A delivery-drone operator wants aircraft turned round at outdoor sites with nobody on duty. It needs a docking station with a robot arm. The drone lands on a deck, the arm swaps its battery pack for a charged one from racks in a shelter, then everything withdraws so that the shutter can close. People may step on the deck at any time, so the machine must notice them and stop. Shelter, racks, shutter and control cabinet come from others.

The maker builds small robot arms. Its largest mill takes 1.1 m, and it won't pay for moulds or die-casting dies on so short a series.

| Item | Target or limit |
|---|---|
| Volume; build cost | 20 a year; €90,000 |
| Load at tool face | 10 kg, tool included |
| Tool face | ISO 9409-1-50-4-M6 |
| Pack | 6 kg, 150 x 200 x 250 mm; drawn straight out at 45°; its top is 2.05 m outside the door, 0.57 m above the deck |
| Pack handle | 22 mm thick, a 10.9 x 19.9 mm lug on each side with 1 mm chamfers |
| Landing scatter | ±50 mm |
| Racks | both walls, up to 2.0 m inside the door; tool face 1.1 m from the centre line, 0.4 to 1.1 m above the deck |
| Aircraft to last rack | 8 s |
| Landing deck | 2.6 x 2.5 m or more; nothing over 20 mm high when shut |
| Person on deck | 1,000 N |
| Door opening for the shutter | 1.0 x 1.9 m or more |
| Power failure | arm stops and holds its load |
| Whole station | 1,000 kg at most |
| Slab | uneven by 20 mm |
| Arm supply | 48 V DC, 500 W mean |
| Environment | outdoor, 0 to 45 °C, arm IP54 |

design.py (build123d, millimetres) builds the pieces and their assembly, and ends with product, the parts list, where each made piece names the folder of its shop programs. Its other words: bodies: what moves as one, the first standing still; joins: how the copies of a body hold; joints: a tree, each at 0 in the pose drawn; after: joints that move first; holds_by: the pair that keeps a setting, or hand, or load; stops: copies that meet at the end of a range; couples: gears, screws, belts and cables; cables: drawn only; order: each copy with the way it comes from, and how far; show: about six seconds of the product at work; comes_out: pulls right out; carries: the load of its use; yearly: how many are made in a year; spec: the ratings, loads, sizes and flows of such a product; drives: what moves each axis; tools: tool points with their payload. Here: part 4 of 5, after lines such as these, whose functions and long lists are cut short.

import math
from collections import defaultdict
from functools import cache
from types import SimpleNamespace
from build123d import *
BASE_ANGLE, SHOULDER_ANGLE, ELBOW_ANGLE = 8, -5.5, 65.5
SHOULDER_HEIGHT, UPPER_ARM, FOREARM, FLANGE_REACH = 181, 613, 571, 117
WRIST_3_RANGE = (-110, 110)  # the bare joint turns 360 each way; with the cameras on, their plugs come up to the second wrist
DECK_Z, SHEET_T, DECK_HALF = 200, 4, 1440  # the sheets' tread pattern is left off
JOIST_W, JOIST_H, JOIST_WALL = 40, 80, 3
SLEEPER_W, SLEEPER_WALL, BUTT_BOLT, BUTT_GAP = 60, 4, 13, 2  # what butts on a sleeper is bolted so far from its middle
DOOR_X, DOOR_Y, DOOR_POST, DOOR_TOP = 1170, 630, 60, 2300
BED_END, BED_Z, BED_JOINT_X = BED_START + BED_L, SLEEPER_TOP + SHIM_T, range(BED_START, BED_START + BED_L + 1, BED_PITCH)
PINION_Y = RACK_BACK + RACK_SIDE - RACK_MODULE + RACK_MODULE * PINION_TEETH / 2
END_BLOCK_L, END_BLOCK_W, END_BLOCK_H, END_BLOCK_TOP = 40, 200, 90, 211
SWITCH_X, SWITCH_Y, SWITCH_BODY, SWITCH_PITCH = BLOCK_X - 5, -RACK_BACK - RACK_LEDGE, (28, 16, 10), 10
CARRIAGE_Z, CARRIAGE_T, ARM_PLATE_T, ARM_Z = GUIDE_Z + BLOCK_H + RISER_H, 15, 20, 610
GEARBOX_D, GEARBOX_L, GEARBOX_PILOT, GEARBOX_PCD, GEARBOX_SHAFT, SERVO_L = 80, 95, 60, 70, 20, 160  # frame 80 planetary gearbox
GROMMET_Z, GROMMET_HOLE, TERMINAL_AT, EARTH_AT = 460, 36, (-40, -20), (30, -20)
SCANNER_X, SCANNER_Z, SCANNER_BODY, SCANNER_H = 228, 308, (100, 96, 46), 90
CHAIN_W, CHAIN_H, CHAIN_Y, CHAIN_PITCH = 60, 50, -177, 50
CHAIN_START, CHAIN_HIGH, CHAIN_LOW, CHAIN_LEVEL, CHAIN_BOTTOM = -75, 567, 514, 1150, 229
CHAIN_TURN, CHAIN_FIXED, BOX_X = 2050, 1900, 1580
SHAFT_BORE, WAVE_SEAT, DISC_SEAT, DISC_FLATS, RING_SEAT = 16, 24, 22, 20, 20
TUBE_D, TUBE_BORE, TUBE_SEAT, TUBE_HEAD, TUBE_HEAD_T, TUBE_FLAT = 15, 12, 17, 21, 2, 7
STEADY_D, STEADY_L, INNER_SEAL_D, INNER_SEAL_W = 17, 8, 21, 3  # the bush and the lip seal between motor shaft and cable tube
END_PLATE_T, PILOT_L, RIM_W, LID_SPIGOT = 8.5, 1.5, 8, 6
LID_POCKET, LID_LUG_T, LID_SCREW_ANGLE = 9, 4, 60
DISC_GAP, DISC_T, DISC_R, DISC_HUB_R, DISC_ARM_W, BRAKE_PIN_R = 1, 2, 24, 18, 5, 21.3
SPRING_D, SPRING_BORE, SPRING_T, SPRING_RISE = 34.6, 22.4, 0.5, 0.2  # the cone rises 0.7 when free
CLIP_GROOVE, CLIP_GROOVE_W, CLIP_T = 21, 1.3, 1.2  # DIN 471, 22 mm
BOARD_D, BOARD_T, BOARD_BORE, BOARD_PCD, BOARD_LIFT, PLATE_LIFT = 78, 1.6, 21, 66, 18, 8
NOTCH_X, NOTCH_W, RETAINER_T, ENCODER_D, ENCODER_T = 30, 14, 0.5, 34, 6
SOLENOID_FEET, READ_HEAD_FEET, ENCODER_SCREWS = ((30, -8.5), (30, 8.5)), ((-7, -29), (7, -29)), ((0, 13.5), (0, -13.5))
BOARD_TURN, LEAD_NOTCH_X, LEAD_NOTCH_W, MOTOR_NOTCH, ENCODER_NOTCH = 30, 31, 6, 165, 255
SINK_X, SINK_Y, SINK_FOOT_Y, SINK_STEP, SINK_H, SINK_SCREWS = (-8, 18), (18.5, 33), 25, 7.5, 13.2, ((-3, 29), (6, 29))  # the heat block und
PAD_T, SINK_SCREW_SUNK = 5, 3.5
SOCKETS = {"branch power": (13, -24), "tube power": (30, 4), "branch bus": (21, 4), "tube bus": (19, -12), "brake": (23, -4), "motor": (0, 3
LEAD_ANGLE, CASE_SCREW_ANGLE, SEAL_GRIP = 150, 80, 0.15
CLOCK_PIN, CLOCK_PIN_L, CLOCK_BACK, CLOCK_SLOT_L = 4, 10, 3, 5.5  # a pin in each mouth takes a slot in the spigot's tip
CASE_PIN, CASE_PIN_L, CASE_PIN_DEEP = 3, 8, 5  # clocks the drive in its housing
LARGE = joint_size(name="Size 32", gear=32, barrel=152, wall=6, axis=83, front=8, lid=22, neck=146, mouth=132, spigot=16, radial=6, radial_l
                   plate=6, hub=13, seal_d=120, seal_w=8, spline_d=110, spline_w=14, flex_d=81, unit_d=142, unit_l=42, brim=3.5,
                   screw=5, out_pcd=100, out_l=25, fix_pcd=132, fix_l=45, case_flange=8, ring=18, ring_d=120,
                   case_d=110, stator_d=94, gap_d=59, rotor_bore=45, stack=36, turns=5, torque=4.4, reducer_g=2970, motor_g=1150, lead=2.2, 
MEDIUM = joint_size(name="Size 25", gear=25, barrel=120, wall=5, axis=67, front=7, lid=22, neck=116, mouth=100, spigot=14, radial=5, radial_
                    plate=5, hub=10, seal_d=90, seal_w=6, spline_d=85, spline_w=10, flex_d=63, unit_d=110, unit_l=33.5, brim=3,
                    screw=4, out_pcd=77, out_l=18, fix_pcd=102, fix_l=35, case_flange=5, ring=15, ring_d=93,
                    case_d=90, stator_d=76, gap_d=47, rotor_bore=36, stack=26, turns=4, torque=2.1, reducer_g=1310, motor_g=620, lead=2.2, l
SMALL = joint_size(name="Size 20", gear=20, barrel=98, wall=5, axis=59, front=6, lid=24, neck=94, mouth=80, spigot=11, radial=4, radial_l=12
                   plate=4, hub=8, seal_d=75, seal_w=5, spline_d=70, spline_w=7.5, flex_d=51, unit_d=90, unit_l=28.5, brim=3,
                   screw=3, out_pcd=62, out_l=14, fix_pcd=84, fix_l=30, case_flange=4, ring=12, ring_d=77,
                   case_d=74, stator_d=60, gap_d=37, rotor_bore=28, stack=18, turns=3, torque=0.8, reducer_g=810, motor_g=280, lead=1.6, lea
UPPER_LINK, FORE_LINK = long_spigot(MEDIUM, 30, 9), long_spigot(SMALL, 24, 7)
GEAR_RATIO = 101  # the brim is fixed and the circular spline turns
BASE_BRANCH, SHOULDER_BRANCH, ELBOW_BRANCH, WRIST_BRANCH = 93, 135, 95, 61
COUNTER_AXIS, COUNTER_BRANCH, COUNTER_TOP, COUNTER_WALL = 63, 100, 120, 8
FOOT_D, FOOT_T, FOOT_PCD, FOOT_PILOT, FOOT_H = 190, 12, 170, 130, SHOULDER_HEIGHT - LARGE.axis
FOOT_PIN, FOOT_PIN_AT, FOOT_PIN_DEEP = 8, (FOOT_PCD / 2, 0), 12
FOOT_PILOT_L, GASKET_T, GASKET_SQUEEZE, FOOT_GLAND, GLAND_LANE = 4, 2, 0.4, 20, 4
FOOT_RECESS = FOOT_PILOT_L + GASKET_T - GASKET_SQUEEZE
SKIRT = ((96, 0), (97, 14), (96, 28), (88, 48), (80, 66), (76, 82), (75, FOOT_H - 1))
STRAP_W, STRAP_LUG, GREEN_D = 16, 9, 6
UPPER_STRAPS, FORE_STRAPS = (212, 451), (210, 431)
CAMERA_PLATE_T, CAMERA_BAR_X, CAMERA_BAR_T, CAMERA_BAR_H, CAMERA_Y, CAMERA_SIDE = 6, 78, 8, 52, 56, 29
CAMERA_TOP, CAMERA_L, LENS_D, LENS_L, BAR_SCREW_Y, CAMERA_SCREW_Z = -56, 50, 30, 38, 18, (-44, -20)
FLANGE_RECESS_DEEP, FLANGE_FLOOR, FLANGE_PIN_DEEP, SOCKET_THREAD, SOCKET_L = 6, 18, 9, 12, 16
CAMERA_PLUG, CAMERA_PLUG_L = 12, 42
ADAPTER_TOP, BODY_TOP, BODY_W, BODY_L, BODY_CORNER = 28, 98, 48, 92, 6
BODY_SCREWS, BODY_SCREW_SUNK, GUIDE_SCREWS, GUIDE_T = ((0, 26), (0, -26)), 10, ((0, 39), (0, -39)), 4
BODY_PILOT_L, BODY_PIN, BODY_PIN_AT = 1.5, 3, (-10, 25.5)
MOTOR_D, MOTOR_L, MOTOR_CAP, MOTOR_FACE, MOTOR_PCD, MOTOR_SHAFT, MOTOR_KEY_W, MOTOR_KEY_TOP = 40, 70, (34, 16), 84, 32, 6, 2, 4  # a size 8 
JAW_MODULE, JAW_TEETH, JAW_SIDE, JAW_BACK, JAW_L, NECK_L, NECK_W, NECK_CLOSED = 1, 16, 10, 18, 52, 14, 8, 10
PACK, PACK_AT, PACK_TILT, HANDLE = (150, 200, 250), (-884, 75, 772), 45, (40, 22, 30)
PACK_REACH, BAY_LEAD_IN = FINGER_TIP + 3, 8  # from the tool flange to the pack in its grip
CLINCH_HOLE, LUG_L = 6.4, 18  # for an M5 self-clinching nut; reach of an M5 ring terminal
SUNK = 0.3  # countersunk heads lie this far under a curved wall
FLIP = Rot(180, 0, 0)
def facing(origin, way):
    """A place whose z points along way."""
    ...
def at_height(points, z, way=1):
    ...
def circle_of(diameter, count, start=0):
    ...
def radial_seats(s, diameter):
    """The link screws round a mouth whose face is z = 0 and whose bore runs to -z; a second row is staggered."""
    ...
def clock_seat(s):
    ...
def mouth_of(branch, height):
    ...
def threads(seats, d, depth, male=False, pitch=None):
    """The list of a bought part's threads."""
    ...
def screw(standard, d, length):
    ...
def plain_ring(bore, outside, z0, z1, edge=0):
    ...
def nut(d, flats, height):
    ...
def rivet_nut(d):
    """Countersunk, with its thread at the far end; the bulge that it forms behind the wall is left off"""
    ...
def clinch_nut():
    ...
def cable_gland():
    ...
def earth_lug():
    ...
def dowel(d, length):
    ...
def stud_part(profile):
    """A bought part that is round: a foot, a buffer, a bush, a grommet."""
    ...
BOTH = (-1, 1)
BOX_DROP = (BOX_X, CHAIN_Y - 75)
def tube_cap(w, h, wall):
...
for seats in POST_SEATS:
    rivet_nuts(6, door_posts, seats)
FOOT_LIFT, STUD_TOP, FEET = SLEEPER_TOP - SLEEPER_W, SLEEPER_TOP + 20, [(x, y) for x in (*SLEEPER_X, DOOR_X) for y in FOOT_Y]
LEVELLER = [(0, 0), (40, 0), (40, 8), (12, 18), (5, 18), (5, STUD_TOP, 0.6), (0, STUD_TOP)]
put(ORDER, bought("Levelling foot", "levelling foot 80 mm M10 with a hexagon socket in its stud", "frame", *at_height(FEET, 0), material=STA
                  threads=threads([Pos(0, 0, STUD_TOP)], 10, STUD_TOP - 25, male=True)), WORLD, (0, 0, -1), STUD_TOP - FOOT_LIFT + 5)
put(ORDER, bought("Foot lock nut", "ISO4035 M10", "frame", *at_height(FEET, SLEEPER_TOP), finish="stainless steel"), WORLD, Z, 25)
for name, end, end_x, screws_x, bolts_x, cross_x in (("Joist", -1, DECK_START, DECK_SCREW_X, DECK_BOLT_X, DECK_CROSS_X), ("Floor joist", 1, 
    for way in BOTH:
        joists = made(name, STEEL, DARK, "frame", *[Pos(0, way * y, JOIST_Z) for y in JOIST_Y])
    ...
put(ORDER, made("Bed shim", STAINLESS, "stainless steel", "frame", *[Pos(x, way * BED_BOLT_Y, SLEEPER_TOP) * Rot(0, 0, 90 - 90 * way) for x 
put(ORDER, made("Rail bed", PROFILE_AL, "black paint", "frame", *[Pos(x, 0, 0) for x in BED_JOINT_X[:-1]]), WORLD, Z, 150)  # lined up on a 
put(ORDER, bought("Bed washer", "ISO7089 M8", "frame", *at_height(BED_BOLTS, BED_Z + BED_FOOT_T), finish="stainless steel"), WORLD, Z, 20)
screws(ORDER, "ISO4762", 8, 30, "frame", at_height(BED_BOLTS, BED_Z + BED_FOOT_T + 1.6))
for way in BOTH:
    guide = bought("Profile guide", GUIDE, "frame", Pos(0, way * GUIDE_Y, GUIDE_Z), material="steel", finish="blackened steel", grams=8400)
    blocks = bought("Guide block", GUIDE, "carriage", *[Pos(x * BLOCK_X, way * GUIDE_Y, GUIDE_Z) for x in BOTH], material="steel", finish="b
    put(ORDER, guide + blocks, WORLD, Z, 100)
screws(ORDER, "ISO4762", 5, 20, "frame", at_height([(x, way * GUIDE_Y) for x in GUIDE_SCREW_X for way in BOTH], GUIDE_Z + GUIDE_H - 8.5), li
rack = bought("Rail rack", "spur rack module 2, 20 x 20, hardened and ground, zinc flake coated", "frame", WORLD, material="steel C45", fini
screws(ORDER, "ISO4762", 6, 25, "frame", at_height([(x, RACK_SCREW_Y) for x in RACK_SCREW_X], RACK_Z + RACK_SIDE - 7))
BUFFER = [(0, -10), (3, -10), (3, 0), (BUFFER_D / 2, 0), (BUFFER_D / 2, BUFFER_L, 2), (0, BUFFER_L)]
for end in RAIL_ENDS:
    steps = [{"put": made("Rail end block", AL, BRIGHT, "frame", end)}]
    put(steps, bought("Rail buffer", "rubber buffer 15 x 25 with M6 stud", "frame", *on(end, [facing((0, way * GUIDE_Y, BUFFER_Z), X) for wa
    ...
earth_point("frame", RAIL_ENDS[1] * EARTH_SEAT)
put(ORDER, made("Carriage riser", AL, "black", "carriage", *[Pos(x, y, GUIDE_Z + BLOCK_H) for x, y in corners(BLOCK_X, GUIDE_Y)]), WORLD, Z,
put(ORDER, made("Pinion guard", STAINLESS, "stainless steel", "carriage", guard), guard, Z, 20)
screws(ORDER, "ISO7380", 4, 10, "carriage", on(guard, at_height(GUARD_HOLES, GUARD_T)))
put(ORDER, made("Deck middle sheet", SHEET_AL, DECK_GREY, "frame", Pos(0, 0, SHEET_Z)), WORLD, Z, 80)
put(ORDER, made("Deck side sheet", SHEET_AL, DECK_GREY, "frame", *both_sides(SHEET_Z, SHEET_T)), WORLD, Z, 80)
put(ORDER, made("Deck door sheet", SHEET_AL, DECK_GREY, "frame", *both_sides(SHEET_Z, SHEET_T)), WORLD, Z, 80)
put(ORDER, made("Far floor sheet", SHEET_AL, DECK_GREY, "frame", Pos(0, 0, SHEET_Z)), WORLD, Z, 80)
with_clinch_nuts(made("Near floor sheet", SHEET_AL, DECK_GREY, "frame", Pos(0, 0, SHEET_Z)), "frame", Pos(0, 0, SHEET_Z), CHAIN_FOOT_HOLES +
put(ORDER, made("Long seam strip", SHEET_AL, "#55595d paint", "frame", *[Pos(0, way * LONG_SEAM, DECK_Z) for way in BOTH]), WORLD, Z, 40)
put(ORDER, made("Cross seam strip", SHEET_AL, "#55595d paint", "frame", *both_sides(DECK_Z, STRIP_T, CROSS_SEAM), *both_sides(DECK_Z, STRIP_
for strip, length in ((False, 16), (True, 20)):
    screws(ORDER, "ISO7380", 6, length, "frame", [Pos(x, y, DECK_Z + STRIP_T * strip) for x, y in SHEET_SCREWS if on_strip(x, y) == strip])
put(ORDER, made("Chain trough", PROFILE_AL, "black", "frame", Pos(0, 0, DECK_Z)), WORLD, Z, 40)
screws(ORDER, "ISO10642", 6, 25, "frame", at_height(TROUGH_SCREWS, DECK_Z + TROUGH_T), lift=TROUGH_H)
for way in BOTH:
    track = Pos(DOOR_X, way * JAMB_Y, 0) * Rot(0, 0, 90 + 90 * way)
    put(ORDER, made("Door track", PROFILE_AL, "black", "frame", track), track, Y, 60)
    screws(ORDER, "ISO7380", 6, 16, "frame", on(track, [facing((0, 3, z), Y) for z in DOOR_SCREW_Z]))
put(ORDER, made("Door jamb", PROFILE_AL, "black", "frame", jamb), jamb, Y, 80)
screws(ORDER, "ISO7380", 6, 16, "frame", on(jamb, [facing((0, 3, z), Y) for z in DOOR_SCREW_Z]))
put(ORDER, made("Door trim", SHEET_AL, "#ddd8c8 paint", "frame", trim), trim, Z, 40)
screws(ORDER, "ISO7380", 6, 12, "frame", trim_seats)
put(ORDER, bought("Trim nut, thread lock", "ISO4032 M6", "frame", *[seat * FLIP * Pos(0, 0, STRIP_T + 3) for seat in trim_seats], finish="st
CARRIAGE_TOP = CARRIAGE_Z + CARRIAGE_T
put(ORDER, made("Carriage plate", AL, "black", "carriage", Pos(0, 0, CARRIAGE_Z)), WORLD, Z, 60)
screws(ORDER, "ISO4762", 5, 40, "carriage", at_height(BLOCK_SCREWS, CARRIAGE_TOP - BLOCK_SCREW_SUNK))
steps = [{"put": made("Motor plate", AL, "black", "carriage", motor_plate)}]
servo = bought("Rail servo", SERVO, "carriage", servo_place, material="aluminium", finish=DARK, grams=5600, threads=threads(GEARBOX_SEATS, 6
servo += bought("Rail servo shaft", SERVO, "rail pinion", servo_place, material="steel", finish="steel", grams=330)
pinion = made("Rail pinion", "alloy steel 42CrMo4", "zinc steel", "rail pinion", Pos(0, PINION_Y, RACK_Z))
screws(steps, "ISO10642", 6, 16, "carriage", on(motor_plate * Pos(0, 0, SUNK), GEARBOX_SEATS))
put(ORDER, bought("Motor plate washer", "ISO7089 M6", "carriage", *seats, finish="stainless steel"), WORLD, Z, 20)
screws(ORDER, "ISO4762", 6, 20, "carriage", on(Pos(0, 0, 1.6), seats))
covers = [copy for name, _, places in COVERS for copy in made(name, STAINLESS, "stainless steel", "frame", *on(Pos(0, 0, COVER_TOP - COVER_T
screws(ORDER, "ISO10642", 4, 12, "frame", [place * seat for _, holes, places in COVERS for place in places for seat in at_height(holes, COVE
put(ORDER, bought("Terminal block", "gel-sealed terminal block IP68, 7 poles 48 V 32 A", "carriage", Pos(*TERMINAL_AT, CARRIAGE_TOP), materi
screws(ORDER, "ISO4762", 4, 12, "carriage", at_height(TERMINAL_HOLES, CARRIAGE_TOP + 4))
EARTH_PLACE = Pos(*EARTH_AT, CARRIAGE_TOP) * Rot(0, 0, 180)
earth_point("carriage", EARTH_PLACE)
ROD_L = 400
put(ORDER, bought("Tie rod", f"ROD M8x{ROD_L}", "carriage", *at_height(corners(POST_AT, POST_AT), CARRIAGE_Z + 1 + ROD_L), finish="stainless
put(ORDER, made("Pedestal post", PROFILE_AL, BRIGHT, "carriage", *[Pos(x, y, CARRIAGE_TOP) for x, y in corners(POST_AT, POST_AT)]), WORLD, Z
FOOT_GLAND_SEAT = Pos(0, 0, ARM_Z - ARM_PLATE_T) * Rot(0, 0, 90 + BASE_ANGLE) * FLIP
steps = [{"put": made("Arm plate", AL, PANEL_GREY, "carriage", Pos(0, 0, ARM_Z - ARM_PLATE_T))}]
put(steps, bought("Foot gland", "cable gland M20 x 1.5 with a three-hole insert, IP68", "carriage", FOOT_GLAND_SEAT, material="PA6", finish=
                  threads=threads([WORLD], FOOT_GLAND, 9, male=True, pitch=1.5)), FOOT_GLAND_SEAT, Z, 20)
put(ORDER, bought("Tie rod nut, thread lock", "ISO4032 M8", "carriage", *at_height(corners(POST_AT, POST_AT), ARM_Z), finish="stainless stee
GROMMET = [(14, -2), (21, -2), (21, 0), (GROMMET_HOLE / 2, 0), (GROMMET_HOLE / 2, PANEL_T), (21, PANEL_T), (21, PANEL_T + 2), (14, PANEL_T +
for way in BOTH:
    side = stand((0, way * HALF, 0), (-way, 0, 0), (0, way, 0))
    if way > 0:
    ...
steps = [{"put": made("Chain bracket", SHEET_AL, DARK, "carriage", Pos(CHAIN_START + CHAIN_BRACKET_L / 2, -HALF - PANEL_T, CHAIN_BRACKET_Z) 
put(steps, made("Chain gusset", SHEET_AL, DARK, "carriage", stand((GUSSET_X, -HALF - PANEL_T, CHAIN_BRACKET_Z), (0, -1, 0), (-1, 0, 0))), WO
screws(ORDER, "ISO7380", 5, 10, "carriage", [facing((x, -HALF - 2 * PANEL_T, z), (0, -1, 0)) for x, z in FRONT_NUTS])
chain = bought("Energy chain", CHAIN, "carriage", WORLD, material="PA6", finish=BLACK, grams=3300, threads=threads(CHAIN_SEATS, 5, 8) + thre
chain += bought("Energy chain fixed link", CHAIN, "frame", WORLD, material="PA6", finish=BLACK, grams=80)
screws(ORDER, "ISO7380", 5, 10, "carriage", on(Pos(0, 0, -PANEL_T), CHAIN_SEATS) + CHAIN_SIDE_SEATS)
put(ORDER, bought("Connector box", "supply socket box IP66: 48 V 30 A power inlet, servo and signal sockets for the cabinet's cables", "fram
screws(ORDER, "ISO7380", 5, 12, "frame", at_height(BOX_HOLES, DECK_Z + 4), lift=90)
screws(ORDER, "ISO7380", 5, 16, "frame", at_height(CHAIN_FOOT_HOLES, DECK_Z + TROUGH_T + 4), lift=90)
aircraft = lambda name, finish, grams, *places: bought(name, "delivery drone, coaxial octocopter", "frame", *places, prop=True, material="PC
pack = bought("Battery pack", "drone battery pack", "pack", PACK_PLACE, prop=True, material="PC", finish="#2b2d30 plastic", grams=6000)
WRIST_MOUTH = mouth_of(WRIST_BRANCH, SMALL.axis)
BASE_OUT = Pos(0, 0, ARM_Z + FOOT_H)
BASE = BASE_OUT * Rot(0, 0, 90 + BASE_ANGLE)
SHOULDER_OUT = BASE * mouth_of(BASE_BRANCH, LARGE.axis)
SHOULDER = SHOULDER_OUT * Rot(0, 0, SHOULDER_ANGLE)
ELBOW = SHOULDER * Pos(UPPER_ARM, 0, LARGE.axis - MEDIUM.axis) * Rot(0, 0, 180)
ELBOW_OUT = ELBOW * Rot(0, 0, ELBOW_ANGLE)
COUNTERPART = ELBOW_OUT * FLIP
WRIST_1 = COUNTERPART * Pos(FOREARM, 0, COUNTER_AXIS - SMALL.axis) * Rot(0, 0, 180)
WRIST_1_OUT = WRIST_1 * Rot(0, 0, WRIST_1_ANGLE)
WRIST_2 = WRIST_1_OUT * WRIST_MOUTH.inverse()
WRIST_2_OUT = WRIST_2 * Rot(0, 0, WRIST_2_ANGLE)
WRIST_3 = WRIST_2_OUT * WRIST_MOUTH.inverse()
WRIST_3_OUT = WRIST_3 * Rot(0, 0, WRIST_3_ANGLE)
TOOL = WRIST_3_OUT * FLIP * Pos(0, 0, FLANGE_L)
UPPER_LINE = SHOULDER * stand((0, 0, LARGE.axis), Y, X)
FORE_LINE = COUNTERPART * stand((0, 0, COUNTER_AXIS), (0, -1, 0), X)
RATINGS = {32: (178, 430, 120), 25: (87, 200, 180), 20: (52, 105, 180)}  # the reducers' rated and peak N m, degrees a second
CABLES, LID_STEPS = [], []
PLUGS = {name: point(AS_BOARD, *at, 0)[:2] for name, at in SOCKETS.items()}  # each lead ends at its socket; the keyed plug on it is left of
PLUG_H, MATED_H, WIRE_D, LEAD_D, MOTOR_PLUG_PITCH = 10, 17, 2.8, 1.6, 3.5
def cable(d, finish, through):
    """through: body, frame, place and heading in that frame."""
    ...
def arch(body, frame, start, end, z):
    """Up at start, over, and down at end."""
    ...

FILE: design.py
def drive_steps(name, s, frame, output, body, output_body, turns_housing):
    """Motor, brake, motor encoder and reducer, built on the bench as one cartridge."""
    rotor, rear, size = name + " rotor", frame * Pos(0, 0, s.rear_z), s.name
    motor = f"frameless motor {s.stator_d} x {s.stack} 48 V {s.torque} N m"
    gear = f"strain wave reducer size {s.gear} 100:1, hat type, with crossed roller bearing"
    case = made(size + " motor case", AL, BRIGHT, body, frame)
    shaft = made(size + " motor shaft", "alloy steel 42CrMo4", "blackened steel", rotor, frame)
    coil = bought(size + " stator", motor, body, frame, material="steel", finish="copper", grams=round(0.78 * s.motor_g))
    magnets = bought(size + " rotor", motor, rotor, frame, material="steel", finish="blackened steel", grams=round(0.22 * s.motor_g))
    seats = [frame * Pos(0, 0, z) for z in (s.bearing_z, s.plate_z)]
    outer, inner = bought("Motor bearing outer ring", "BEARING 6805", body, *seats), bought("Motor bearing inner ring", "BEARING 6805", rotor, *seats)
    spindle = [{"put": shaft}]
    steady = bought("Steady bush", f"plain bush {TUBE_D} x {STEADY_D} x {STEADY_L}, bronze with PTFE lining", rotor, frame * Pos(0, 0, s.shaft_end - STEADY_L), material="phosphor bronze", finish="brass", grams=3)
    seal = bought("Inner lip seal", f"rotary lip seal NBR {TUBE_D} x {INNER_SEAL_D} x {INNER_SEAL_W}", rotor, frame * Pos(0, 0, s.hub + 1), material="rubber NBR", finish="black rubber", grams=1)
    put(spindle, steady, frame, Z, 15)
    put(spindle, seal, frame, (0, 0, -1), 10)
    put(spindle, magnets, frame, (0, 0, -1), 130)
    put(spindle, [outer[0], inner[0]], frame, (0, 0, -1), 70)
    put(spindle, [outer[1], inner[1]], frame, Z, 40)
    steps = [{"put": case}]
    put(steps, coil, frame, Z, 70)
    put_group(steps, name + " spindle", spindle, frame, Z, 130)
    plate = made(size + " end plate", AL, BRIGHT, body, frame)
    bush = bought(size + " lead bush", f"cable bush {s.bush} mm", body, rear * Pos(*LEAD_HOLE(s), 0), material="silicone", finish="black rubber")
    put_each(steps, plate + bush, frame, Z, 40)
    screws(steps, "ISO4762", 3, 12, body, on(rear, at_height(CASE_HOLES(s), 0)))
    washers = made("Friction washer", "phosphor bronze", "phosphor bronze", rotor, *[frame * Pos(0, 0, z) for z in (s.clutch_z, s.disc_z + DISC_T)])
    disc = made("Brake disc", "steel C45", "blackened steel", name + " brake star", frame * Pos(0, 0, s.disc_z))
    springs = bought("Disc spring", f"disc spring {SPRING_D} x {SPRING_BORE} x {SPRING_T}, free height 1.2, 118 N at 0.7", rotor, *[frame * Pos(0, 0, s.spring_z + k * SPRING_T) for k in range(s.springs)],
                     material="spring steel", finish="blackened steel", grams=2, flexible=True)
    clip = bought("Circlip", f"circlip DIN 471 {DISC_SEAT} x {CLIP_T}", rotor, frame * Pos(0, 0, s.clip_z), material="spring steel", finish="blackened steel", grams=1.5, flexible=True)
    track = bought("Motor encoder ring", "incremental magnetic ring encoder 5 V", rotor, frame * Pos(0, 0, s.track_z), material="steel", finish="blackened steel", grams=13)
    put_each(steps, [washers[0], *disc, washers[1], *springs, *clip, *track], frame, Z, 25)
    put(steps, bought("Motor encoder head", "read head for an incremental encoder 5 V", body, rear, material="PBT-GF30", finish="#1d5c34 plastic", grams=4), frame, Z, 25)
    put(steps, bought("Brake solenoid", "brake solenoid 12 V 2 W with sprung pin", body, rear * AS_BOARD, material="steel", finish="#2a56a8 plastic", grams=16), frame, Z, 25)
    screws(steps, "ISO4762", 2.5, 6, body, on(rear * AS_BOARD, at_height(SOLENOID_FEET, 2)) + on(rear, at_height(READ_HEAD_FEET, 2)))
    sink = made("Heat block", AL, BRIGHT, body, rear * AS_BOARD)
    put(steps, sink, frame, Z, 25)
    screws(steps, "ISO4762", 3, 16, body, on(rear * AS_BOARD, at_height(SINK_SCREWS, SINK_H - SINK_SCREW_SUNK)))
    pad = bought("Gap pad", f"self-adhesive thermal gap pad {PAD_T} mm, 6 W/mK", body, rear * AS_BOARD, material="silicone", finish="grey plastic", grams=4)
    put(steps, pad, frame, Z, 10)
    put(steps, standoffs("Board standoff", BOARD_LIFT, body, rear), frame, Z, 20)
    share = lambda part: round(part * s.reducer_g)
    spline = bought(size + " circular spline", gear, output_body, output, material="steel", finish="steel", grams=share(0.16), threads=threads(at_height(OUT_HOLES(s), s.hub, -1), s.screw, s.spline_w))
    spline += bought(size + " output bearing inner ring", gear, output_body, output, material="steel", finish="steel", grams=share(0.25))
    flex = bought(size + " flexspline", gear, body, frame, material="steel", finish="blackened steel", grams=share(0.11))
    flex += bought(size + " output bearing outer ring", gear, body, frame, material="steel", finish="steel", grams=share(0.38))
    wave = bought(size + " wave generator", gear, rotor, frame, material="steel", finish="steel", grams=share(0.1))
    put(steps, spline + flex + wave, frame, (0, 0, -1), 60)
    join("glue", case[0], *coil)
    join("glue", shaft[0], *magnets, *track)
    join("glue", sink[0], *pad)
    join("press", shaft[0], *inner, *wave, *steady, *seal)
    join("snap", shaft[0], *clip)
    join("press", plate[0], *bush)
    return steps, coil + magnets, wave + (flex[:1] if turns_housing else spline[:1]), washers[1:] + disc


def standoffs(name, length, body, frame):
    return bought(name, f"hexagon standoff M3 x {length} male-female", body, *on(frame, at_height(BOARD_HOLES, 0)), material="brass", finish="brass", grams=round(0.17 * length, 1),
                  threads=threads([WORLD], 3, 5.5, male=True) + threads([Pos(0, 0, length)], 3, 6))


def with_clock_pin(piece, body, *mouths):
    """The first steps of a piece whose mouths, each (size, place), take a spigot."""
    steps = [{"put": piece}]
    for s, mouth in mouths:
        seat = mouth * clock_seat(s)
        pin = bought("Clocking pin", f"ISO2338 {CLOCK_PIN}x{CLOCK_PIN_L}", body, seat * Pos(0, 0, -CLOCK_PIN_L - SUNK))
        put(steps, pin, seat, Z, 15)
        join("press", piece[0], *pin)
    return steps


def joint(name, s, housing_name, frame, output, mouth, parent, child, turns_housing, limits=(-360, 360)):
    """One joint with all that is in it, still without its lid. Returns its steps."""
    body, output_body = (child, parent) if turns_housing else (parent, child)
    size, back = s.name, (0, 0, -1)
    shell = made(housing_name, CAST_AL, "#b9bdc1 paint", body, frame)
    steps, pin = with_clock_pin(shell, body, mouth), bought("Drive dowel", f"ISO2338 {CASE_PIN}x{CASE_PIN_L}", body, frame * Pos(*CASE_PIN_AT(s), s.seat_z + CASE_PIN_DEEP - CASE_PIN_L))
    put(steps, pin, frame, back, 70)
    inner, motor, gearing, clutch = drive_steps(name, s, frame, output, body, output_body, turns_housing)
    put_group(steps, name + " drive", inner, frame, back, 160)
    screws(steps, "ISO4762", s.screw, s.fix_l, body, on(frame, at_height(FIX_HOLES(s), s.ring_z, -1)))
    seal = bought(size + " lip seal", f"rotary lip seal NBR {s.seal_d} x {s.unit_d} x {s.seal_w}", body, frame, material="rubber NBR", finish="black rubber", grams=round(s.unit_d / 6))
    put(steps, seal, frame, back, 20)
    flange, tube = made(size + " output flange", AL, BRIGHT, output_body, output), made(size + " cable tube", STAINLESS, "stainless steel", output_body, output)
    inner = [{"put": flange}]
    put(inner, tube, frame, back, 160)
    put_group(steps, name + " output", inner, frame, back, 170)
    screws(steps, "ISO4762", s.screw, s.out_l, output_body, on(output, at_height(OUT_HOLES(s), 0, -1)))
    put(steps, made("Driver board", "FR4", "green plastic", body, frame * Pos(0, 0, s.board_z) * AS_BOARD), frame, Z, 50)
    put(steps, standoffs("Plate standoff", PLATE_LIFT, body, frame * Pos(0, 0, s.board_z + BOARD_T)), frame, Z, 30)
    top, encoder = frame * Pos(0, 0, s.retainer_z), "absolute hollow shaft encoder 19 bit 5 V"
    hub = bought("Absolute encoder hub", encoder, output_body, output * Pos(0, 0, s.retainer_z), material="steel", finish="steel", grams=5)
    inner = [{"put": made("Retaining plate", "stainless spring steel 301", "stainless steel", body, top)}]
    put(inner, bought("Absolute encoder", encoder, body, top, material="aluminium", finish=BLACK, grams=10, threads=threads(at_height(ENCODER_SCREWS, 0), 2, 4.5)) + hub, frame, back, 15)
    screws(inner, "ISO4762", 2, 4, body, on(top, at_height(ENCODER_SCREWS, RETAINER_T)))
    put_group(steps, name + " encoder", inner, frame, Z, 40)
    screws(steps, "ISO7380", 3, 6, body, on(top, at_height(BOARD_HOLES, RETAINER_T)))
    inner = [{"put": made(size + " lid", "PA12", "#8fb2cf plastic", body, frame)}]
    put(inner, bought(size + " lid seal", "ORING {}x{}".format(*lid_ring(s)), body, frame * Pos(0, 0, s.rim_z - LID_SPIGOT / 2)), frame, back, 15)
    put_group(LID_STEPS, name + " lid", inner, frame, Z, 40)
    screws(LID_STEPS, "ISO4762", 3, 10, body, on(frame, at_height(LID_HOLES(s), s.rim_z + LID_LUG_T)), lift=s.lid)
    join("press", shell[0], *seal, *pin)
    join("press", flange[0], *tube)
    join("glue", tube[0], *hub)  # on its flat, in low-strength retaining compound, so that it can be drawn for a change of board
    line = {"type": "hinge", "at": point(frame, 0, 0, s.hub), "axis": heading(frame, Z)}
    JOINTS.append({"name": name, "on": parent, "moves": child, "range": list(limits), **line})
    JOINTS.append({"name": name + " rotor", "on": body, "moves": name + " rotor", **line})
    JOINTS.append({"name": name + " brake slip", "on": name + " rotor", "moves": name + " brake star", "holds_by": clutch, **line})
    COUPLES.append({"follows": name + " rotor", "drive": name, "ratio": -GEAR_RATIO if turns_housing else GEAR_RATIO, "between": gearing, "unit": True})
    DRIVES.append({"joint": name, "by": motor, **dict(zip(("rated", "peak", "speed"), RATINGS[s.gear])), "brake": True})
    under, over = s.board_z - 9, s.board_z + BOARD_T + MATED_H

    def lead(d, finish, start, notch, plug):
        cable(d, finish, [*[(body, frame, at, way) for at, way in start], (body, frame, (*notch, s.board_z), Z), *arch(body, frame, notch, plug, over)])

    notch = lambda angle, lane=0: circle_of(2 * (LEAD_NOTCH_X + 0.5 + 1.5 * s.lead + lane), 1, angle)[0]
    for phase, beside in zip((-1, 0, 1), circle_of(1.2 * s.lead, 3, LEAD_ANGLE - 120)):
        start = tuple(a + b for a, b in zip(LEAD_HOLE(s), beside))
        pole = point(AS_BOARD, SOCKETS["motor"][0] + phase * MOTOR_PLUG_PITCH, SOCKETS["motor"][1], 0)[:2]
        lead(s.lead, "orange plastic", [((*start, s.plate_z - 0.5), Z), ((*start, s.rear_z), Z)], notch(MOTOR_NOTCH, s.lead * phase), pole)
    lead(LEAD_D, "blue plastic", [((*point(AS_BOARD, 29, -5.5, 0)[:2], under), (1, -1.7, 0))], (NOTCH_X + 4, 5.8), PLUGS["brake"])
    lead(LEAD_D, "white plastic", [((-4, -28, under), (-1, -1, 0))], notch(ENCODER_NOTCH), PLUGS["incremental"])
    cable(LEAD_D, "white plastic", [(body, frame, (*circle_of(ENCODER_D, 1, 240)[0], s.retainer_z - 3), (-1, -2, 0)), (body, frame, (*PLUGS["absolute"], s.retainer_z - 3), (-1, -2, 0))])
    return steps


def link_screws(s, body, mouth, band=True):
    """Closes a spigot joint, which is set in sealant (a tube in retaining compound), and lays the rubber band over its screws; the band is drawn as stretched"""
    screws(ORDER, "ISO10642", s.radial, s.radial_l, body, on(mouth, radial_seats(s, s.neck - 2 * SUNK)))
    if band:
        ORDER.append({"put": bought(s.name + " joint band", f"flat rubber band {s.spigot + s.plate - 1} x 1, stretched from {round(0.95 * s.neck)} mm", body, mouth, material="rubber EPDM", finish="black rubber", grams=round(s.neck / 15)), "in_place": "opened"})


# Each joint comes with its leads laid in its cable tube; they are fed up beside the next motor as the link goes on, and plugged in before the lids are fitted.
foot = Pos(0, 0, ARM_Z)
pin = bought("Foot dowel", "ISO2338 8x20", "carriage", foot * Pos(*FOOT_PIN_AT, -FOOT_PIN_DEEP))
put(ORDER, pin, WORLD, Z, 30)
join("press", "Arm plate-1", *pin)
put(ORDER, bought("Foot gasket", f"flat gasket {FOOT_PILOT - 12} x {FOOT_PILOT - 1} x {GASKET_T}", "carriage", foot * Pos(0, 0, -FOOT_RECESS), material="rubber EPDM", finish="black rubber", grams=5), WORLD, Z, 20)
put_group(ORDER, "foot", with_clock_pin(made("Arm foot", AL, BRIGHT, "carriage", foot), "carriage", (LARGE, BASE_OUT)), WORLD, Z, 40)
screws(ORDER, "ISO4762", 8, 30, "carriage", on(foot, at_height(circle_of(FOOT_PCD, 4, 45), FOOT_T)))
UPPER_ROOT, UPPER_TIP = SHOULDER * mouth_of(SHOULDER_BRANCH, LARGE.axis), ELBOW * mouth_of(ELBOW_BRANCH, MEDIUM.axis)
FORE_ROOT, FORE_TIP = COUNTERPART * mouth_of(COUNTER_BRANCH, COUNTER_AXIS), WRIST_1 * WRIST_MOUTH
put_group(ORDER, "base joint", joint("base", LARGE, "Base housing", BASE, BASE_OUT, (LARGE, SHOULDER_OUT), "carriage", "shoulder link", True), BASE, Z, 60)
link_screws(LARGE, "carriage", BASE_OUT)
put_group(ORDER, "shoulder joint", joint("shoulder", LARGE, "Shoulder housing", SHOULDER, SHOULDER_OUT, (UPPER_LINK, UPPER_ROOT), "shoulder link", "upper arm", True), SHOULDER, Z, 60)
link_screws(LARGE, "shoulder link", SHOULDER_OUT)
put(ORDER, made("Upper arm tube", AL, BRIGHT, "upper arm", UPPER_ROOT), UPPER_ROOT, Z, 50)
link_screws(UPPER_LINK, "upper arm", UPPER_ROOT, band=False)
put_group(ORDER, "elbow joint", joint("elbow", MEDIUM, "Elbow housing", ELBOW, ELBOW_OUT, (UPPER_LINK, UPPER_TIP), "upper arm", "forearm", False, (20 - ELBOW_ANGLE, 340 - ELBOW_ANGLE)), UPPER_ROOT, Z, 50)
link_screws(UPPER_LINK, "upper arm", UPPER_TIP, band=False)
put_group(ORDER, "counterpart", with_clock_pin(made("Elbow counterpart", CAST_AL, "#b9bdc1 paint", "forearm", COUNTERPART), "forearm", (MEDIUM, ELBOW_OUT), (FORE_LINK, FORE_ROOT)), COUNTERPART, Z, 50)
link_screws(MEDIUM, "forearm", ELBOW_OUT)
put(ORDER, made("Forearm tube", AL, BRIGHT, "forearm", FORE_ROOT), FORE_ROOT, Z, 50)
link_screws(FORE_LINK, "forearm", FORE_ROOT, band=False)
put_group(ORDER, "wrist 1 joint", joint("wrist 1", SMALL, "Wrist housing", WRIST_1, WRIST_1_OUT, (SMALL, FORE_TIP), "forearm", "wrist 1 link", False), FORE_ROOT, Z, 50)
link_screws(SMALL, "forearm", FORE_TIP, band=False)
join("glue", "Upper arm tube-1", "Shoulder housing-1", "Elbow housing-1")
join("glue", "Forearm tube-1", "Elbow counterpart-1", "Wrist housing-1")
put_group(ORDER, "wrist 2 joint", joint("wrist 2", SMALL, "Wrist housing", WRIST_2, WRIST_2_OUT, (SMALL, WRIST_1_OUT), "wrist 1 link", "wrist 2 link", False), WRIST_1, (0, 0, -1), 50)
link_screws(SMALL, "wrist 1 link", WRIST_1_OUT)
put_group(ORDER, "wrist 3 joint", joint("wrist 3", SMALL, "Wrist housing", WRIST_3, WRIST_3_OUT, (SMALL, WRIST_2_OUT), "wrist 2 link", "tool", False, WRIST_3_RANGE), WRIST_2, (0, 0, -1), 50)
link_screws(SMALL, "wrist 2 link", WRIST_2_OUT)
steps = with_clock_pin(made("Tool flange", AL, BRIGHT, "tool", TOOL), "tool", (SMALL, WRIST_3_OUT))
put(steps, bought("Tool socket", "panel socket M8, 4 poles, keyed, 60 V 4 A, IP67", "tool", TOOL * SOCKET_SEAT, material="brass", finish="steel", grams=9,
                  threads=threads([WORLD], SOCKET_THREAD, 10, male=True, pitch=1) + threads([Pos(0, 0, 2)], 8, 7, pitch=1)), TOOL, Z, 25)
put_group(ORDER, "tool flange", steps, TOOL, Z, 50)
link_screws(SMALL, "tool", WRIST_3_OUT)
ORDER += LID_STEPS

# ---------------------------------------------------------------- jacket
JACKET = ("fabric", "#141415 fabric")


def wrap(names, frame, body):
    places = [frame, frame * Rot(0, 0, 180 * (names[0] == names[1]))]
    halves = [made(name, *JACKET, body, place)[0] for name, place in zip(names, places)]
    put(ORDER, halves[:1], frame, Y, 110)
    put(ORDER, halves[1:], frame, (0, -1, 0), 110)
    join("sew", *halves)
    return halves


def hood(name, frame, body):
    return wrap((f"{name} hood left", f"{name} hood right"), frame, body)


SKIRT_PLACE = foot * Rot(0, 0, 30)
skirt = wrap(["Foot skirt"] * 2, SKIRT_PLACE, "carriage")
hood("Base", BASE, "shoulder link")
upper = hood("Shoulder", SHOULDER, "upper arm") + hood("Elbow", ELBOW, "upper arm")
fore = hood("Counterpart", COUNTERPART, "forearm") + hood("Wrist 1", WRIST_1, "forearm")
for name, line, body, hoods, straps, rows in (("Upper arm", UPPER_LINE, "upper arm", upper, UPPER_STRAPS, UPPER_SLEEVE), ("Forearm", FORE_LINE, "forearm", fore, FORE_STRAPS, FORE_SLEEVE)):
    halves = wrap([name + " sleeve"] * 2, line, body)
    join("sew", halves[0], *hoods[::2])
    for z in straps:
        strap = bought(name + " cable strap", f"rubber cable strap for {2 * rows[0][0]} mm with hook-and-loop closure", body, line * Pos(0, 0, z), material="rubber EPDM", finish="black rubber", grams=14)
        ORDER.append({"put": strap, "in_place": "wound"})
        join("tie", strap[0], halves[0])
hood("Wrist 2", WRIST_2, "wrist 1 link")
hood("Wrist 3", WRIST_3, "wrist 2 link")
wrap(["Flange cuff"] * 2, WRIST_3_OUT * FLIP, "tool")
STUD = [(0, 0), (6, 0), (6, 1), (3, 2.5), (0, 2.5)]
for place in (facing((0, -SKIRT[2][0], SKIRT[2][1]), (0, -1, 0.25)), facing((0, -SKIRT[4][0], SKIRT[4][1]), (0, -1, 0.33))):
    stud = bought("Press stud", "press stud 12 mm", "carriage", SKIRT_PLACE * Rot(0, 0, -20) * place, material="brass", finish="chrome", grams=1)
    put(ORDER, stud, SKIRT_PLACE * Rot(0, 0, -20) * place, Z, 20)
    join("glue", skirt[1], *stud)

# ---------------------------------------------------------------- cameras and gripper
pin = bought("Flange dowel", "ISO2338 6x20", "tool", TOOL * Pos(*FLANGE_PIN_AT, -FLANGE_PIN_DEEP))
put(ORDER, pin, TOOL, Z, 30)
join("press", "Tool flange-1", *pin)
bar = TOOL * stand((CAMERA_BAR_X, 0, 0), Y, X)
steps = [{"put": made("Camera bar", AL, BRIGHT, "tool", bar)}]
CAMERA_PLACES = [TOOL * Pos(CAMERA_BAR_X + CAMERA_BAR_T + CAMERA_SIDE / 2, way * CAMERA_Y, 0) for way in BOTH]
for place in CAMERA_PLACES:
    put(steps, bought("Camera", "GigE camera 29 mm, C-mount, PoE 3 W", "tool", place, material="aluminium", finish=BRIGHT, grams=90,
                      threads=threads(CAMERA_SEATS, 3, 5) + threads([LENS_SEAT], C_MOUNT, 6, pitch=C_MOUNT_PITCH) + threads([Pos(0, 0, CAMERA_TOP)], CAMERA_PLUG, 8, male=True, pitch=1)), TOOL, X, 40)
    put(steps, bought("Camera plug", "Ethernet plug M12, X-coded, IP67", "tool", place, material="TPU", finish=BLACK, grams=14, threads=threads([Pos(0, 0, CAMERA_TOP - 2)], CAMERA_PLUG, 6, pitch=1)), TOOL, (0, 0, -1), 15)
    put(steps, bought("Camera lens", "C-mount lens 8 mm", "tool", place, material="aluminium", finish=BLACK, grams=60, threads=threads([LENS_SEAT], C_MOUNT, 4, male=True, pitch=C_MOUNT_PITCH)), TOOL, Z, 20)
    screws(steps, "ISO4762", 3, 12, "tool", on(place * Pos(-CAMERA_BAR_T, 0, 0), CAMERA_SEATS))
put(steps, made("Camera plate", AL, BRIGHT, "tool", TOOL), TOOL, Z, 50)
screws(steps, "ISO4762", 4, 16, "tool", on(TOOL, at_height([(CAMERA_BAR_X + CAMERA_BAR_T / 2 - 0.5, way * BAR_SCREW_Y) for way in BOTH], CAMERA_PLATE_T)))
put_group(ORDER, "cameras", steps, TOOL, Z, 80)
put(ORDER, made("Gripper adapter", AL, BRIGHT, "tool", TOOL), TOOL, Z, 40)
screws(ORDER, "ISO4762", 6, 30, "tool", on(TOOL, at_height(FLANGE_HOLES, ADAPTER_TOP - 8)))
pin = bought("Gripper dowel", f"ISO2338 {BODY_PIN}x{CASE_PIN_L}", "tool", TOOL * Pos(*BODY_PIN_AT, ADAPTER_TOP - CASE_PIN_DEEP))
put(ORDER, pin, TOOL, Z, 15)
join("press", "Gripper adapter-1", *pin)
put(ORDER, bought("Tool plug", "angled plug M8, 4 poles, keyed, on the gripper's lead", "tool", TOOL, material="TPU", finish=BLACK, grams=5,
                  threads=threads([SOCKET_SEAT * Pos(0, 0, 2)], 8, 5.5, male=True, pitch=1)), TOOL, Z, 45)
GEAR_MOTOR = "servo actuator 40 mm 48 V 30 W with size 8 strain wave gear 100:1, driver, encoder and brake, 2.4 N m rated, 4.8 peak"
steps = [{"put": made("Gripper body", AL, BRIGHT, "tool", TOOL)}]
gripper_drive = bought("Gripper motor", GEAR_MOTOR, "tool", TOOL, material="steel", finish="blackened steel", grams=330, threads=threads(at_height(MOTOR_HOLES, MOTOR_FACE), 3, 6))
gripper_drive += bought("Gripper motor shaft", GEAR_MOTOR, "gripper pinion", TOOL, material="steel", finish="steel", grams=7)
put(steps, gripper_drive, TOOL, (0, 0, -1), 80)
screws(steps, "ISO4762", 3, 12, "tool", on(TOOL, at_height(MOTOR_HOLES, BODY_TOP - 6)))
gripper_pinion = made("Gripper pinion", "steel C45", "steel", "gripper pinion", TOOL * Pos(0, 0, JAW_Z + 0.5))
put(steps, gripper_pinion, TOOL, Z, 20)
join("glue", gripper_drive[1], *gripper_pinion)  # keyed, and set in retaining compound
put_group(ORDER, "gripper", steps, TOOL, Z, 40)
screws(ORDER, "ISO4762", 5, 70, "tool", on(TOOL, at_height(BODY_SCREWS, BODY_TOP - BODY_SCREW_SUNK)))
JAWS = {"first jaw": TOOL, "second jaw": TOOL * Rot(0, 0, 180)}
jaws = [made("Gripper jaw", "steel C45", "steel", body, place)[0] for body, place in JAWS.items()]
put(ORDER, jaws, TOOL, Z, 30)
guide_plate = made("Jaw guide plate", STAINLESS, "stainless steel", "tool", TOOL * Pos(0, 0, BODY_TOP))
put(ORDER, guide_plate, TOOL, Z, 20)
screws(ORDER, "ISO10642", 4, 12, "tool", on(TOOL, at_height(GUIDE_SCREWS, BODY_TOP + GUIDE_T)))
for body, place in JAWS.items():
    put(ORDER, made("Gripper finger", AL, BRIGHT, body, place * Pos(0, NECK_AT, 0)), TOOL, Z, 20)
    screws(ORDER, "ISO4762", 3, 14, body, on(place * Pos(0, NECK_AT, 0), at_height(FINGER_SCREWS, NECK_TOP + FINGER_FOOT)))

# ---------------------------------------------------------------- cables
DOWNWARD, INWARD = (0, 0, -1), (-1, 0, 0)


def backward(way):
    return [(body, frame, at, [-v for v in towards]) for body, frame, at, towards in way[::-1]]


def through_tube(s, frame, body, output_body, kind, lane):
    """From a plug on the board down the cable tube to the output plane."""
    plug = PLUGS["tube " + kind]
    return arch(body, frame, (plug[0], plug[1] + lane / 2), (0, lane), s.board_z + BOARD_T + MATED_H) + [(output_body, frame, (0, lane, 0), DOWNWARD)]


def through_branch(s, frame, body, kind, lane):
    """From the branch's axis, up beside the motor case and round the board's edge to a plug."""
    beside, plug = s.case_d / 2 + 4, PLUGS["branch " + kind]
    edge = min(beside, s.r - RIM_W - 6.5)
    start = s.seat_z + s.ring + 12
    return [(body, frame, (s.r + 8, lane, s.axis), INWARD), (body, frame, (beside, lane, max(start, s.axis + 18)), Z), (body, frame, (edge, lane, s.board_z), Z),
            *arch(body, frame, (edge, lane), (plug[0], plug[1] + lane / 2), s.board_z + BOARD_T + MATED_H)]


LANE = 3.2
for colour, kind, lane in (("red plastic", "power", -LANE), ("grey plastic", "bus", 0), ("black plastic", "power", LANE)):
    tube = lambda s, frame, body, output_body: through_tube(s, frame, body, output_body, kind, lane)
    side = lambda s, frame, body: through_branch(s, frame, body, kind, lane)
    rise = [("carriage", WORLD, (TERMINAL_AT[0], TERMINAL_AT[1] + 2 * lane, CARRIAGE_TOP + 26), Z),
            *[("carriage", FOOT_GLAND_SEAT, (0, -GLAND_LANE * lane / LANE, z), DOWNWARD) for z in (30, -ARM_PLATE_T)]]
    corner = [("forearm", COUNTERPART, (0, lane, COUNTER_AXIS - 35), Z), ("forearm", COUNTERPART, (35, lane, COUNTER_AXIS), X)]
    for way in (rise + backward(tube(LARGE, BASE, "shoulder link", "carriage")),
                tube(LARGE, SHOULDER, "upper arm", "shoulder link") + side(LARGE, BASE, "shoulder link"),
                backward(side(LARGE, SHOULDER, "upper arm")) + side(MEDIUM, ELBOW, "upper arm"),
                tube(MEDIUM, ELBOW, "upper arm", "forearm") + corner + side(SMALL, WRIST_1, "forearm"),
                tube(SMALL, WRIST_1, "forearm", "wrist 1 link") + side(SMALL, WRIST_2, "wrist 1 link")[1:],
                tube(SMALL, WRIST_2, "wrist 1 link", "wrist 2 link") + side(SMALL, WRIST_3, "wrist 2 link")[1:],
                tube(SMALL, WRIST_3, "wrist 2 link", "tool") + [("tool", TOOL * SOCKET_SEAT, (0, lane, -SOCKET_L), Z)]):
        cable(WIRE_D, colour, way)
COIL_R, COIL_Z = 14.5, MOTOR_FACE - MOTOR_L - 2.5  # the gripper's lead has a turn of slack, so that it can be plugged in before the body goes on
cable(2.4, "black rubber", [("tool", TOOL, at, towards) for at, towards in (((5, 0, COIL_Z), X), ((0.85 * COIL_R, 7.5, COIL_Z), Y), ((0, COIL_R, COIL_Z), INWARD), ((-COIL_R, 0, COIL_Z), (0, -1, 0)),
                                                                            ((0, -COIL_R, COIL_Z), X), ((10, -10, MOTOR_FACE - MOTOR_L), (1, 1, 0.8)))])


def through_chain(lane, level):
    """From the connector box along the chain to its end on the pedestal."""
    links = chain_line()[::-1]
    picked = [links[0], *links[3:13:3], *links[20::6]]
    way = [("carriage" if z > CHAIN_BOTTOM else "frame", Pos(x, CHAIN_Y + lane, z) * Rot(0, -a, 0), (0, 0, level), INWARD) for x, z, a in picked]
    return [("frame", WORLD, (BOX_X + 55, CHAIN_Y + lane, CHAIN_BOTTOM - level), X), *way, ("carriage", WORLD, (CHAIN_START, CHAIN_Y + lane, CHAIN_HIGH + level), INWARD)]


def on_carriage(*way):
    return [("carriage", WORLD, at, towards) for at, towards in way]


def into_pedestal(lane, level):
    return on_carriage(((-150 + level, -150, 540 + level), (-1, 1, -1)), ((-185 + level, -60, 490 + level), (0, 1, -0.5)), ((-HALF - 8, lane, GROMMET_Z + level), X), ((-HALF + 10, lane, GROMMET_Z + level), X))


scanner_plug = lambda way: ((way * (SCANNER_X - SCANNER_BODY[0] / 2 - 12), 0, SCANNER_Z + 30), (way, 0, 0))
cable(9, "black rubber", through_chain(-6, -4) + into_pedestal(-5, -4) + on_carriage(((TERMINAL_AT[0] - 10, TERMINAL_AT[1], 380), DOWNWARD), ((TERMINAL_AT[0] - 10, TERMINAL_AT[1], CARRIAGE_TOP + 26), DOWNWARD)))
cable(9, "black rubber", through_chain(6, -4) + into_pedestal(5, -4) + on_carriage(((-45, -35, GROMMET_Z), (1, -0.4, 0)), ((0, PINION_Y - GEARBOX_D / 2 - 22, SERVO_Z + GEARBOX_L + SERVO_L - 30), Y)))
cable(5, "black rubber", through_chain(16, -4) + into_pedestal(0, 7) + on_carriage(((0, -45, 510), X), ((HALF - 10, 0, GROMMET_Z), X), ((HALF + 8, 0, GROMMET_Z), X), ((175, 0, 432), DOWNWARD), ((147, 0, 385), DOWNWARD), ((146, 0, 358), DOWNWARD), scanner_plug(1)))
cable(5, "black rubber", through_chain(-16, -4) + on_carriage(((-165, -150, 520), (-1, 1, -2)), ((-185, -70, 440), (0.2, 1, -1.5)), ((-146, 0, 358), DOWNWARD), scanner_plug(-1)))
for end, lane in zip(RAIL_ENDS, (-3, 3)):
    along, under = heading(end, X), FOOT_LIFT - 8
    cable(4, "black rubber", [*[("frame", end, (x, SWITCH_Y, SWITCH_Z), INWARD) for x in (SWITCH_X - SWITCH_BODY[0] / 2, -END_BLOCK_L - 22)], ("frame", end, (-END_BLOCK_L - 55, SWITCH_Y, 150), DOWNWARD),
                              *[("frame", WORLD, at, towards) for at, towards in (((point(end, -END_BLOCK_L + 10, 0, 0)[0], -100, under), along), ((BOX_X - 100 * along[0], BOX_DROP[1], under), along),
                                                                                  ((BOX_X + lane, BOX_DROP[1], 150), Z), ((BOX_X + lane, BOX_DROP[1], DECK_Z), Z))]])
EARTH_D, EARTH_COLOUR = 4.5, "#b5cc2e plastic"
cable(EARTH_D, EARTH_COLOUR, [("carriage", WORLD, (TERMINAL_AT[0] + 15, TERMINAL_AT[1], CARRIAGE_TOP + 12), X), ("carriage", EARTH_PLACE, (LUG_L, 0, 3), INWARD)])
cable(EARTH_D, EARTH_COLOUR, [("frame", RAIL_ENDS[1] * EARTH_SEAT, (LUG_L, 0, 3), X), ("frame", RAIL_ENDS[1] * EARTH_SEAT, (END_BLOCK_H / 2 + 15, 0, 3), X),
                              *[("frame", WORLD, at, towards) for at, towards in (((BED_END + SLEEPER_W, -60, under), INWARD), ((BED_END - SLEEPER_W, -75, under), INWARD), ((BOX_X + 100, BOX_DROP[1] + 5.5, under), INWARD),
                                                                                  ((BOX_X, BOX_DROP[1] + 5.5, 150), Z), ((BOX_X, BOX_DROP[1] + 5.5, DECK_Z), Z))]])

for way, place in zip(BOTH, CAMERA_PLACES):
    lane, upper_r, fore_r = 4.5 * way, UPPER_SLEEVE[0][0] + STRAP_LUG, FORE_SLEEVE[0][0] + STRAP_LUG
    slack = 6 * way
    cable(GREEN_D, "#8fd06a plastic", through_chain(lane, 9)
          + on_carriage(((-112 + slack, -150, 605), (0, 0.3, 1)), ((-70, -140, 640 + slack), X), ((30, -118, 640 + slack), X))
          + [("shoulder link", WORLD, (120 + slack, -20, 730), (0.5, 0.8, 1)), ("upper arm", UPPER_LINE, (125 + slack, lane - 10, 20), Z),
             *[("upper arm", UPPER_LINE, (upper_r, lane, z + k * STRAP_W / 2), Z) for z in UPPER_STRAPS for k in BOTH],
             ("upper arm", UPPER_LINE, (100, lane - 15, UPPER_ARM + 10), (0, -0.4, 1)), ("forearm", FORE_LINE, (92 + slack, lane, 0), (0.1, 0, 1)), ("forearm", FORE_LINE, (100 + slack, lane, 85), (-0.3, 0, 1)),
             *[("forearm", FORE_LINE, (fore_r, lane, z + k * STRAP_W / 2), Z) for z in FORE_STRAPS for k in BOTH],
             ("forearm", FORE_LINE, (72 + slack, lane + 30, FOREARM + 15), (0.5, 0, 1)), ("tool", TOOL, (150, slack - 60, -170), (0.5, 0.3, -1)), ("tool", place, (22, 0, -222), INWARD),
             ("tool", place, (-8, 0, -170), Z), ("tool", place, (0, 0, CAMERA_TOP - 2 - CAMERA_PLUG_L), Z)])

# ---------------------------------------------------------------- the work: grip the pack, draw it, seat it again, and retire through the door
ARM_AXES = ("base", "shoulder", "elbow", "wrist 1", "wrist 2", "wrist 3")
CARRY = range(10, PACK[2] + 11, 10)  # the pack goes in a straight line, in steps of this height over its seat
GRIP = HANDLE[1] / 2 - (NECK_AT - NECK_L / 2)  # both fingers bear on the handle


def arm_angles(tool):
    """The six angles that put the tool flange at a place, with the elbow up."""
    flange, up, span = Plane(tool), Vector(Z), WRIST_BRANCH + SMALL.axis
    wrist, aside = flange.origin - flange.z_dir * FLANGE_REACH, BASE_BRANCH + LARGE.axis - MEDIUM.axis - COUNTER_AXIS + SMALL.axis + WRIST_BRANCH
    shoulder = Vector(X).rotate(Axis.Z, math.degrees(math.atan2(wrist.Y, wrist.X) - math.acos(aside / math.hypot(wrist.X, wrist.Y))))
    second = flange.z_dir.cross(shoulder).normalized()
    reach = wrist + second * span - shoulder * aside - Vector(0, 0, ARM_Z + SHOULDER_HEIGHT)
    upper = reach.rotate(Axis((0, 0, 0), shoulder), math.degrees(math.acos((UPPER_ARM ** 2 + reach.length ** 2 - FOREARM ** 2) / (2 * UPPER_ARM * reach.length)))).normalized() * UPPER_ARM
    turns = ((Vector(X), shoulder, up), (up, upper, shoulder), (upper, reach - upper, shoulder), (reach - upper, second, -shoulder), (shoulder, flange.z_dir, second), (second, flange.x_dir, -flange.z_dir))
    return [a.get_signed_angle(b, axis) for a, b, axis in turns]


def taught(height):
    """The joints' values with the fingers this high over the seated pack's handle."""
    target = PACK_PLACE * Pos(0, 0, PACK_REACH + height) * Rot(0, 180, 0)
    return [round((now - drawn + 180) % 360 - 180, 3) for now, drawn in zip(arm_angles(target), arm_angles(TOOL))]


pose = lambda angles, **others: {**dict(zip(ARM_AXES, angles)), **others}
carry = lambda heights: [{"move": pose(taught(h), pack=h), "seconds": 0.04, "steady": True} for h in heights]
SHOW = [{"move": pose(taught(65)), "seconds": 0.7}, {"move": pose(taught(0)), "seconds": 0.4}, {"move": {"gripper": GRIP}, "seconds": 0.3},
        *carry(CARRY), {"move": {"pack": CARRY[-1]}, "seconds": 0.2}, *carry([*CARRY[-2::-1], 0]),
        {"move": {"gripper": 0}, "seconds": 0.3}, {"move": pose(taught(130)), "seconds": 0.4},
        {"move": pose((45, 12, 30, 35, 40, 45), rail=300), "seconds": 1.3}, {"move": pose((-8, 25, -25, -15, -20, -30), rail=1300), "seconds": 2}]


def copies(name, piece):
    return [place * piece for place in PLACES[name]]


if __name__ == "__main__":
    assembly = Compound(children=[
        *copies("Sleeper", make_sleeper()),  # Sleeper
        *copies("Door sill", make_door_sill()),  # Door sill
        *copies("Joist", make_joist()),  # Joist
        *copies("Floor joist", make_floor_joist()),  # Floor joist
        *copies("Short cross member", make_short_cross_member()),  # Short cross member
        *copies("Long cross member", make_long_cross_member()),  # Long cross member
        *copies("Door post", make_door_post()),  # Door post
        *copies("Door lintel", make_door_lintel()),  # Door lintel
        *copies("Joist cap", tube_cap(JOIST_W, JOIST_H, JOIST_WALL)),  # Joist cap
        *copies("Cap screw M8x20, thread lock", screw("ISO4762", 8, 20)),  # Cap screw M8x20, thread lock
        *copies("Sleeper cap", tube_cap(SLEEPER_W, SLEEPER_W, SLEEPER_WALL)),  # Sleeper cap
        *copies("Lintel cap", tube_cap(DOOR_POST, DOOR_POST, JOIST_WALL)),  # Lintel cap
        *copies("Rivet nut M10", rivet_nut(10)),  # Rivet nut M10
        *copies("Rivet nut M8", rivet_nut(8)),  # Rivet nut M8
        *copies("Rivet nut M6", rivet_nut(6)),  # Rivet nut M6
        *copies("Foot lock nut", nut(10, 16, 5)),  # Foot lock nut
        *copies("Levelling foot", stud_part(LEVELLER)),  # Levelling foot
        *copies("Bed shim", make_bed_shim()),  # Bed shim
        *copies("Rail bed", make_rail_bed()),  # Rail bed
        *copies("Bed washer", plain_ring(8.4, 16, 0, 1.6)),  # Bed washer
        *copies("Profile guide", profile_guide()),  # Profile guide
        *copies("Guide block", guide_block()),  # Guide block
        *copies("Cap screw M5x20, thread lock", screw("ISO4762", 5, 20)),  # Cap screw M5x20, thread lock
        *copies("Rail rack", rail_rack()),  # Rail rack
        *copies("Cap screw M6x25, thread lock", screw("ISO4762", 6, 25)),  # Cap screw M6x25, thread lock
        *copies("Rail end block", make_rail_end_block()),  # Rail end block
        *copies("Rail buffer", stud_part(BUFFER)),  # Rail buffer
        *copies("Switch cable gland", cable_gland()),  # Switch cable gland
        *copies("Cap screw M6x50, thread lock", screw("ISO4762", 6, 50)),  # Cap screw M6x50, thread lock
        *copies("Limit switch", limit_switch()),  # Limit switch
        *copies("Cap screw M3x16, thread lock", screw("ISO4762", 3, 16)),  # Cap screw M3x16, thread lock
        *copies("Earth lug", earth_lug()),  # Earth lug
        *copies("Cap screw M5x10, thread lock", screw("ISO4762", 5, 10)),  # Cap screw M5x10, thread lock
        *copies("Carriage riser", make_carriage_riser()),  # Carriage riser
        *copies("Pinion guard", make_pinion_guard()),  # Pinion guard
        *copies("Button screw M4x10, thread lock", screw("ISO7380", 4, 10)),  # Button screw M4x10, thread lock
        *copies("Deck middle sheet", make_deck_middle_sheet()),  # Deck middle sheet
        *copies("Deck side sheet", make_deck_side_sheet()),  # Deck side sheet
        *copies("Deck door sheet", make_deck_door_sheet()),  # Deck door sheet
        *copies("Far floor sheet", make_far_floor_sheet()),  # Far floor sheet
        *copies("Near floor sheet", make_near_floor_sheet()),  # Near floor sheet
        *copies("Clinch nut", clinch_nut()),  # Clinch nut
        *copies("Long seam strip", make_long_seam_strip()),  # Long seam strip
        *copies("Cross seam strip", make_cross_seam_strip()),  # Cross seam strip
        *copies("Button screw M6x16, thread lock", screw("ISO7380", 6, 16)),  # Button screw M6x16, thread lock
        *copies("Button screw M6x20, thread lock", screw("ISO7380", 6, 20)),  # Button screw M6x20, thread lock
        *copies("Door track", make_door_track()),  # Door track
        *copies("Door jamb", make_door_jamb()),  # Door jamb
        *copies("Door trim", make_door_trim()),  # Door trim
        *copies("Chain trough", make_chain_trough()),  # Chain trough
        *copies("Countersunk screw M6x25, thread lock", screw("ISO10642", 6, 25)),  # Countersunk screw M6x25, thread lock
        *copies("Button screw M6x12, thread lock", screw("ISO7380", 6, 12)),  # Button screw M6x12, thread lock
        *copies("Trim nut, thread lock", nut(6, 10, 5.2)),  # Trim nut, thread lock
        *copies("Carriage plate", make_carriage_plate()),  # Carriage plate
        *copies("Motor plate", make_motor_plate()),  # Motor plate
        *copies("Motor plate washer", plain_ring(6.4, 12, 0, 1.6)),  # Motor plate washer
        *copies("Cap screw M6x20, thread lock", screw("ISO4762", 6, 20)),  # Cap screw M6x20, thread lock
        *copies("Rail servo", rail_servo()),  # Rail servo
        *copies("Rail servo shaft", rail_servo_shaft()),  # Rail servo shaft
        *copies("Rail pinion", make_rail_pinion()),  # Rail pinion
        *copies("Cap screw M5x40, thread lock", screw("ISO4762", 5, 40)),  # Cap screw M5x40, thread lock
        *copies("Rail end cover", make_rail_end_cover()),  # Rail end cover
        *copies("Rail cover", make_rail_cover()),  # Rail cover
        *copies("Rail joint plate", make_rail_joint_plate()),  # Rail joint plate
        *copies("Countersunk screw M4x12, thread lock", screw("ISO10642", 4, 12)),  # Countersunk screw M4x12, thread lock
        *copies("Terminal block", terminal_block()),  # Terminal block
        *copies("Cap screw M4x12, thread lock", screw("ISO4762", 4, 12)),  # Cap screw M4x12, thread lock
        *copies("Tie rod", plain_ring(0, 8, -ROD_L, 0)),  # Tie rod
        *copies("Pedestal post", make_pedestal_post()),  # Pedestal post
        *copies("Arm plate", make_arm_plate()),  # Arm plate
        *copies("Tie rod nut, thread lock", nut(8, 13, 6.8)),  # Tie rod nut, thread lock
        *copies("Front panel", make_front_panel()),  # Front panel
        *copies("End panel", make_end_panel()),  # End panel
        *copies("Grommet", stud_part(GROMMET)),  # Grommet
        *copies("Safety scanner", safety_scanner()),  # Safety scanner
        *copies("Scanner hood", make_scanner_hood()),  # Scanner hood
        *copies("Button screw M5x10, thread lock", screw("ISO7380", 5, 10)),  # Button screw M5x10, thread lock
        *copies("Scanner bracket", make_scanner_bracket()),  # Scanner bracket
        *copies("Back panel", make_back_panel()),  # Back panel
        *copies("Chain bracket", make_chain_bracket()),  # Chain bracket
        *copies("Chain gusset", make_chain_gusset()),  # Chain gusset
        *copies("Energy chain", energy_chain()),  # Energy chain
        *copies("Energy chain fixed link", chain_fixed_link()),  # Energy chain fixed link
        *copies("Connector box", connector_box()),  # Connector box
        *copies("Button screw M5x12, thread lock", screw("ISO7380", 5, 12)),  # Button screw M5x12, thread lock
        *copies("Button screw M5x16, thread lock", screw("ISO7380", 5, 16)),  # Button screw M5x16, thread lock
        *copies("Aircraft frame", aircraft_frame()),  # Aircraft frame
        *copies("Aircraft shell", aircraft_shell()),  # Aircraft shell
        *copies("Aircraft nose panel", aircraft_nose_panel()),  # Aircraft nose panel
        *copies("Aircraft latch", aircraft_latch()),  # Aircraft latch
        *copies("Aircraft rotor", aircraft_rotor()),  # Aircraft rotor
        *copies("Battery pack", battery_pack()),  # Battery pack
        *copies("Foot dowel", dowel(FOOT_PIN, 20)),  # Foot dowel
        *copies("Foot gland", foot_gland()),  # Foot gland
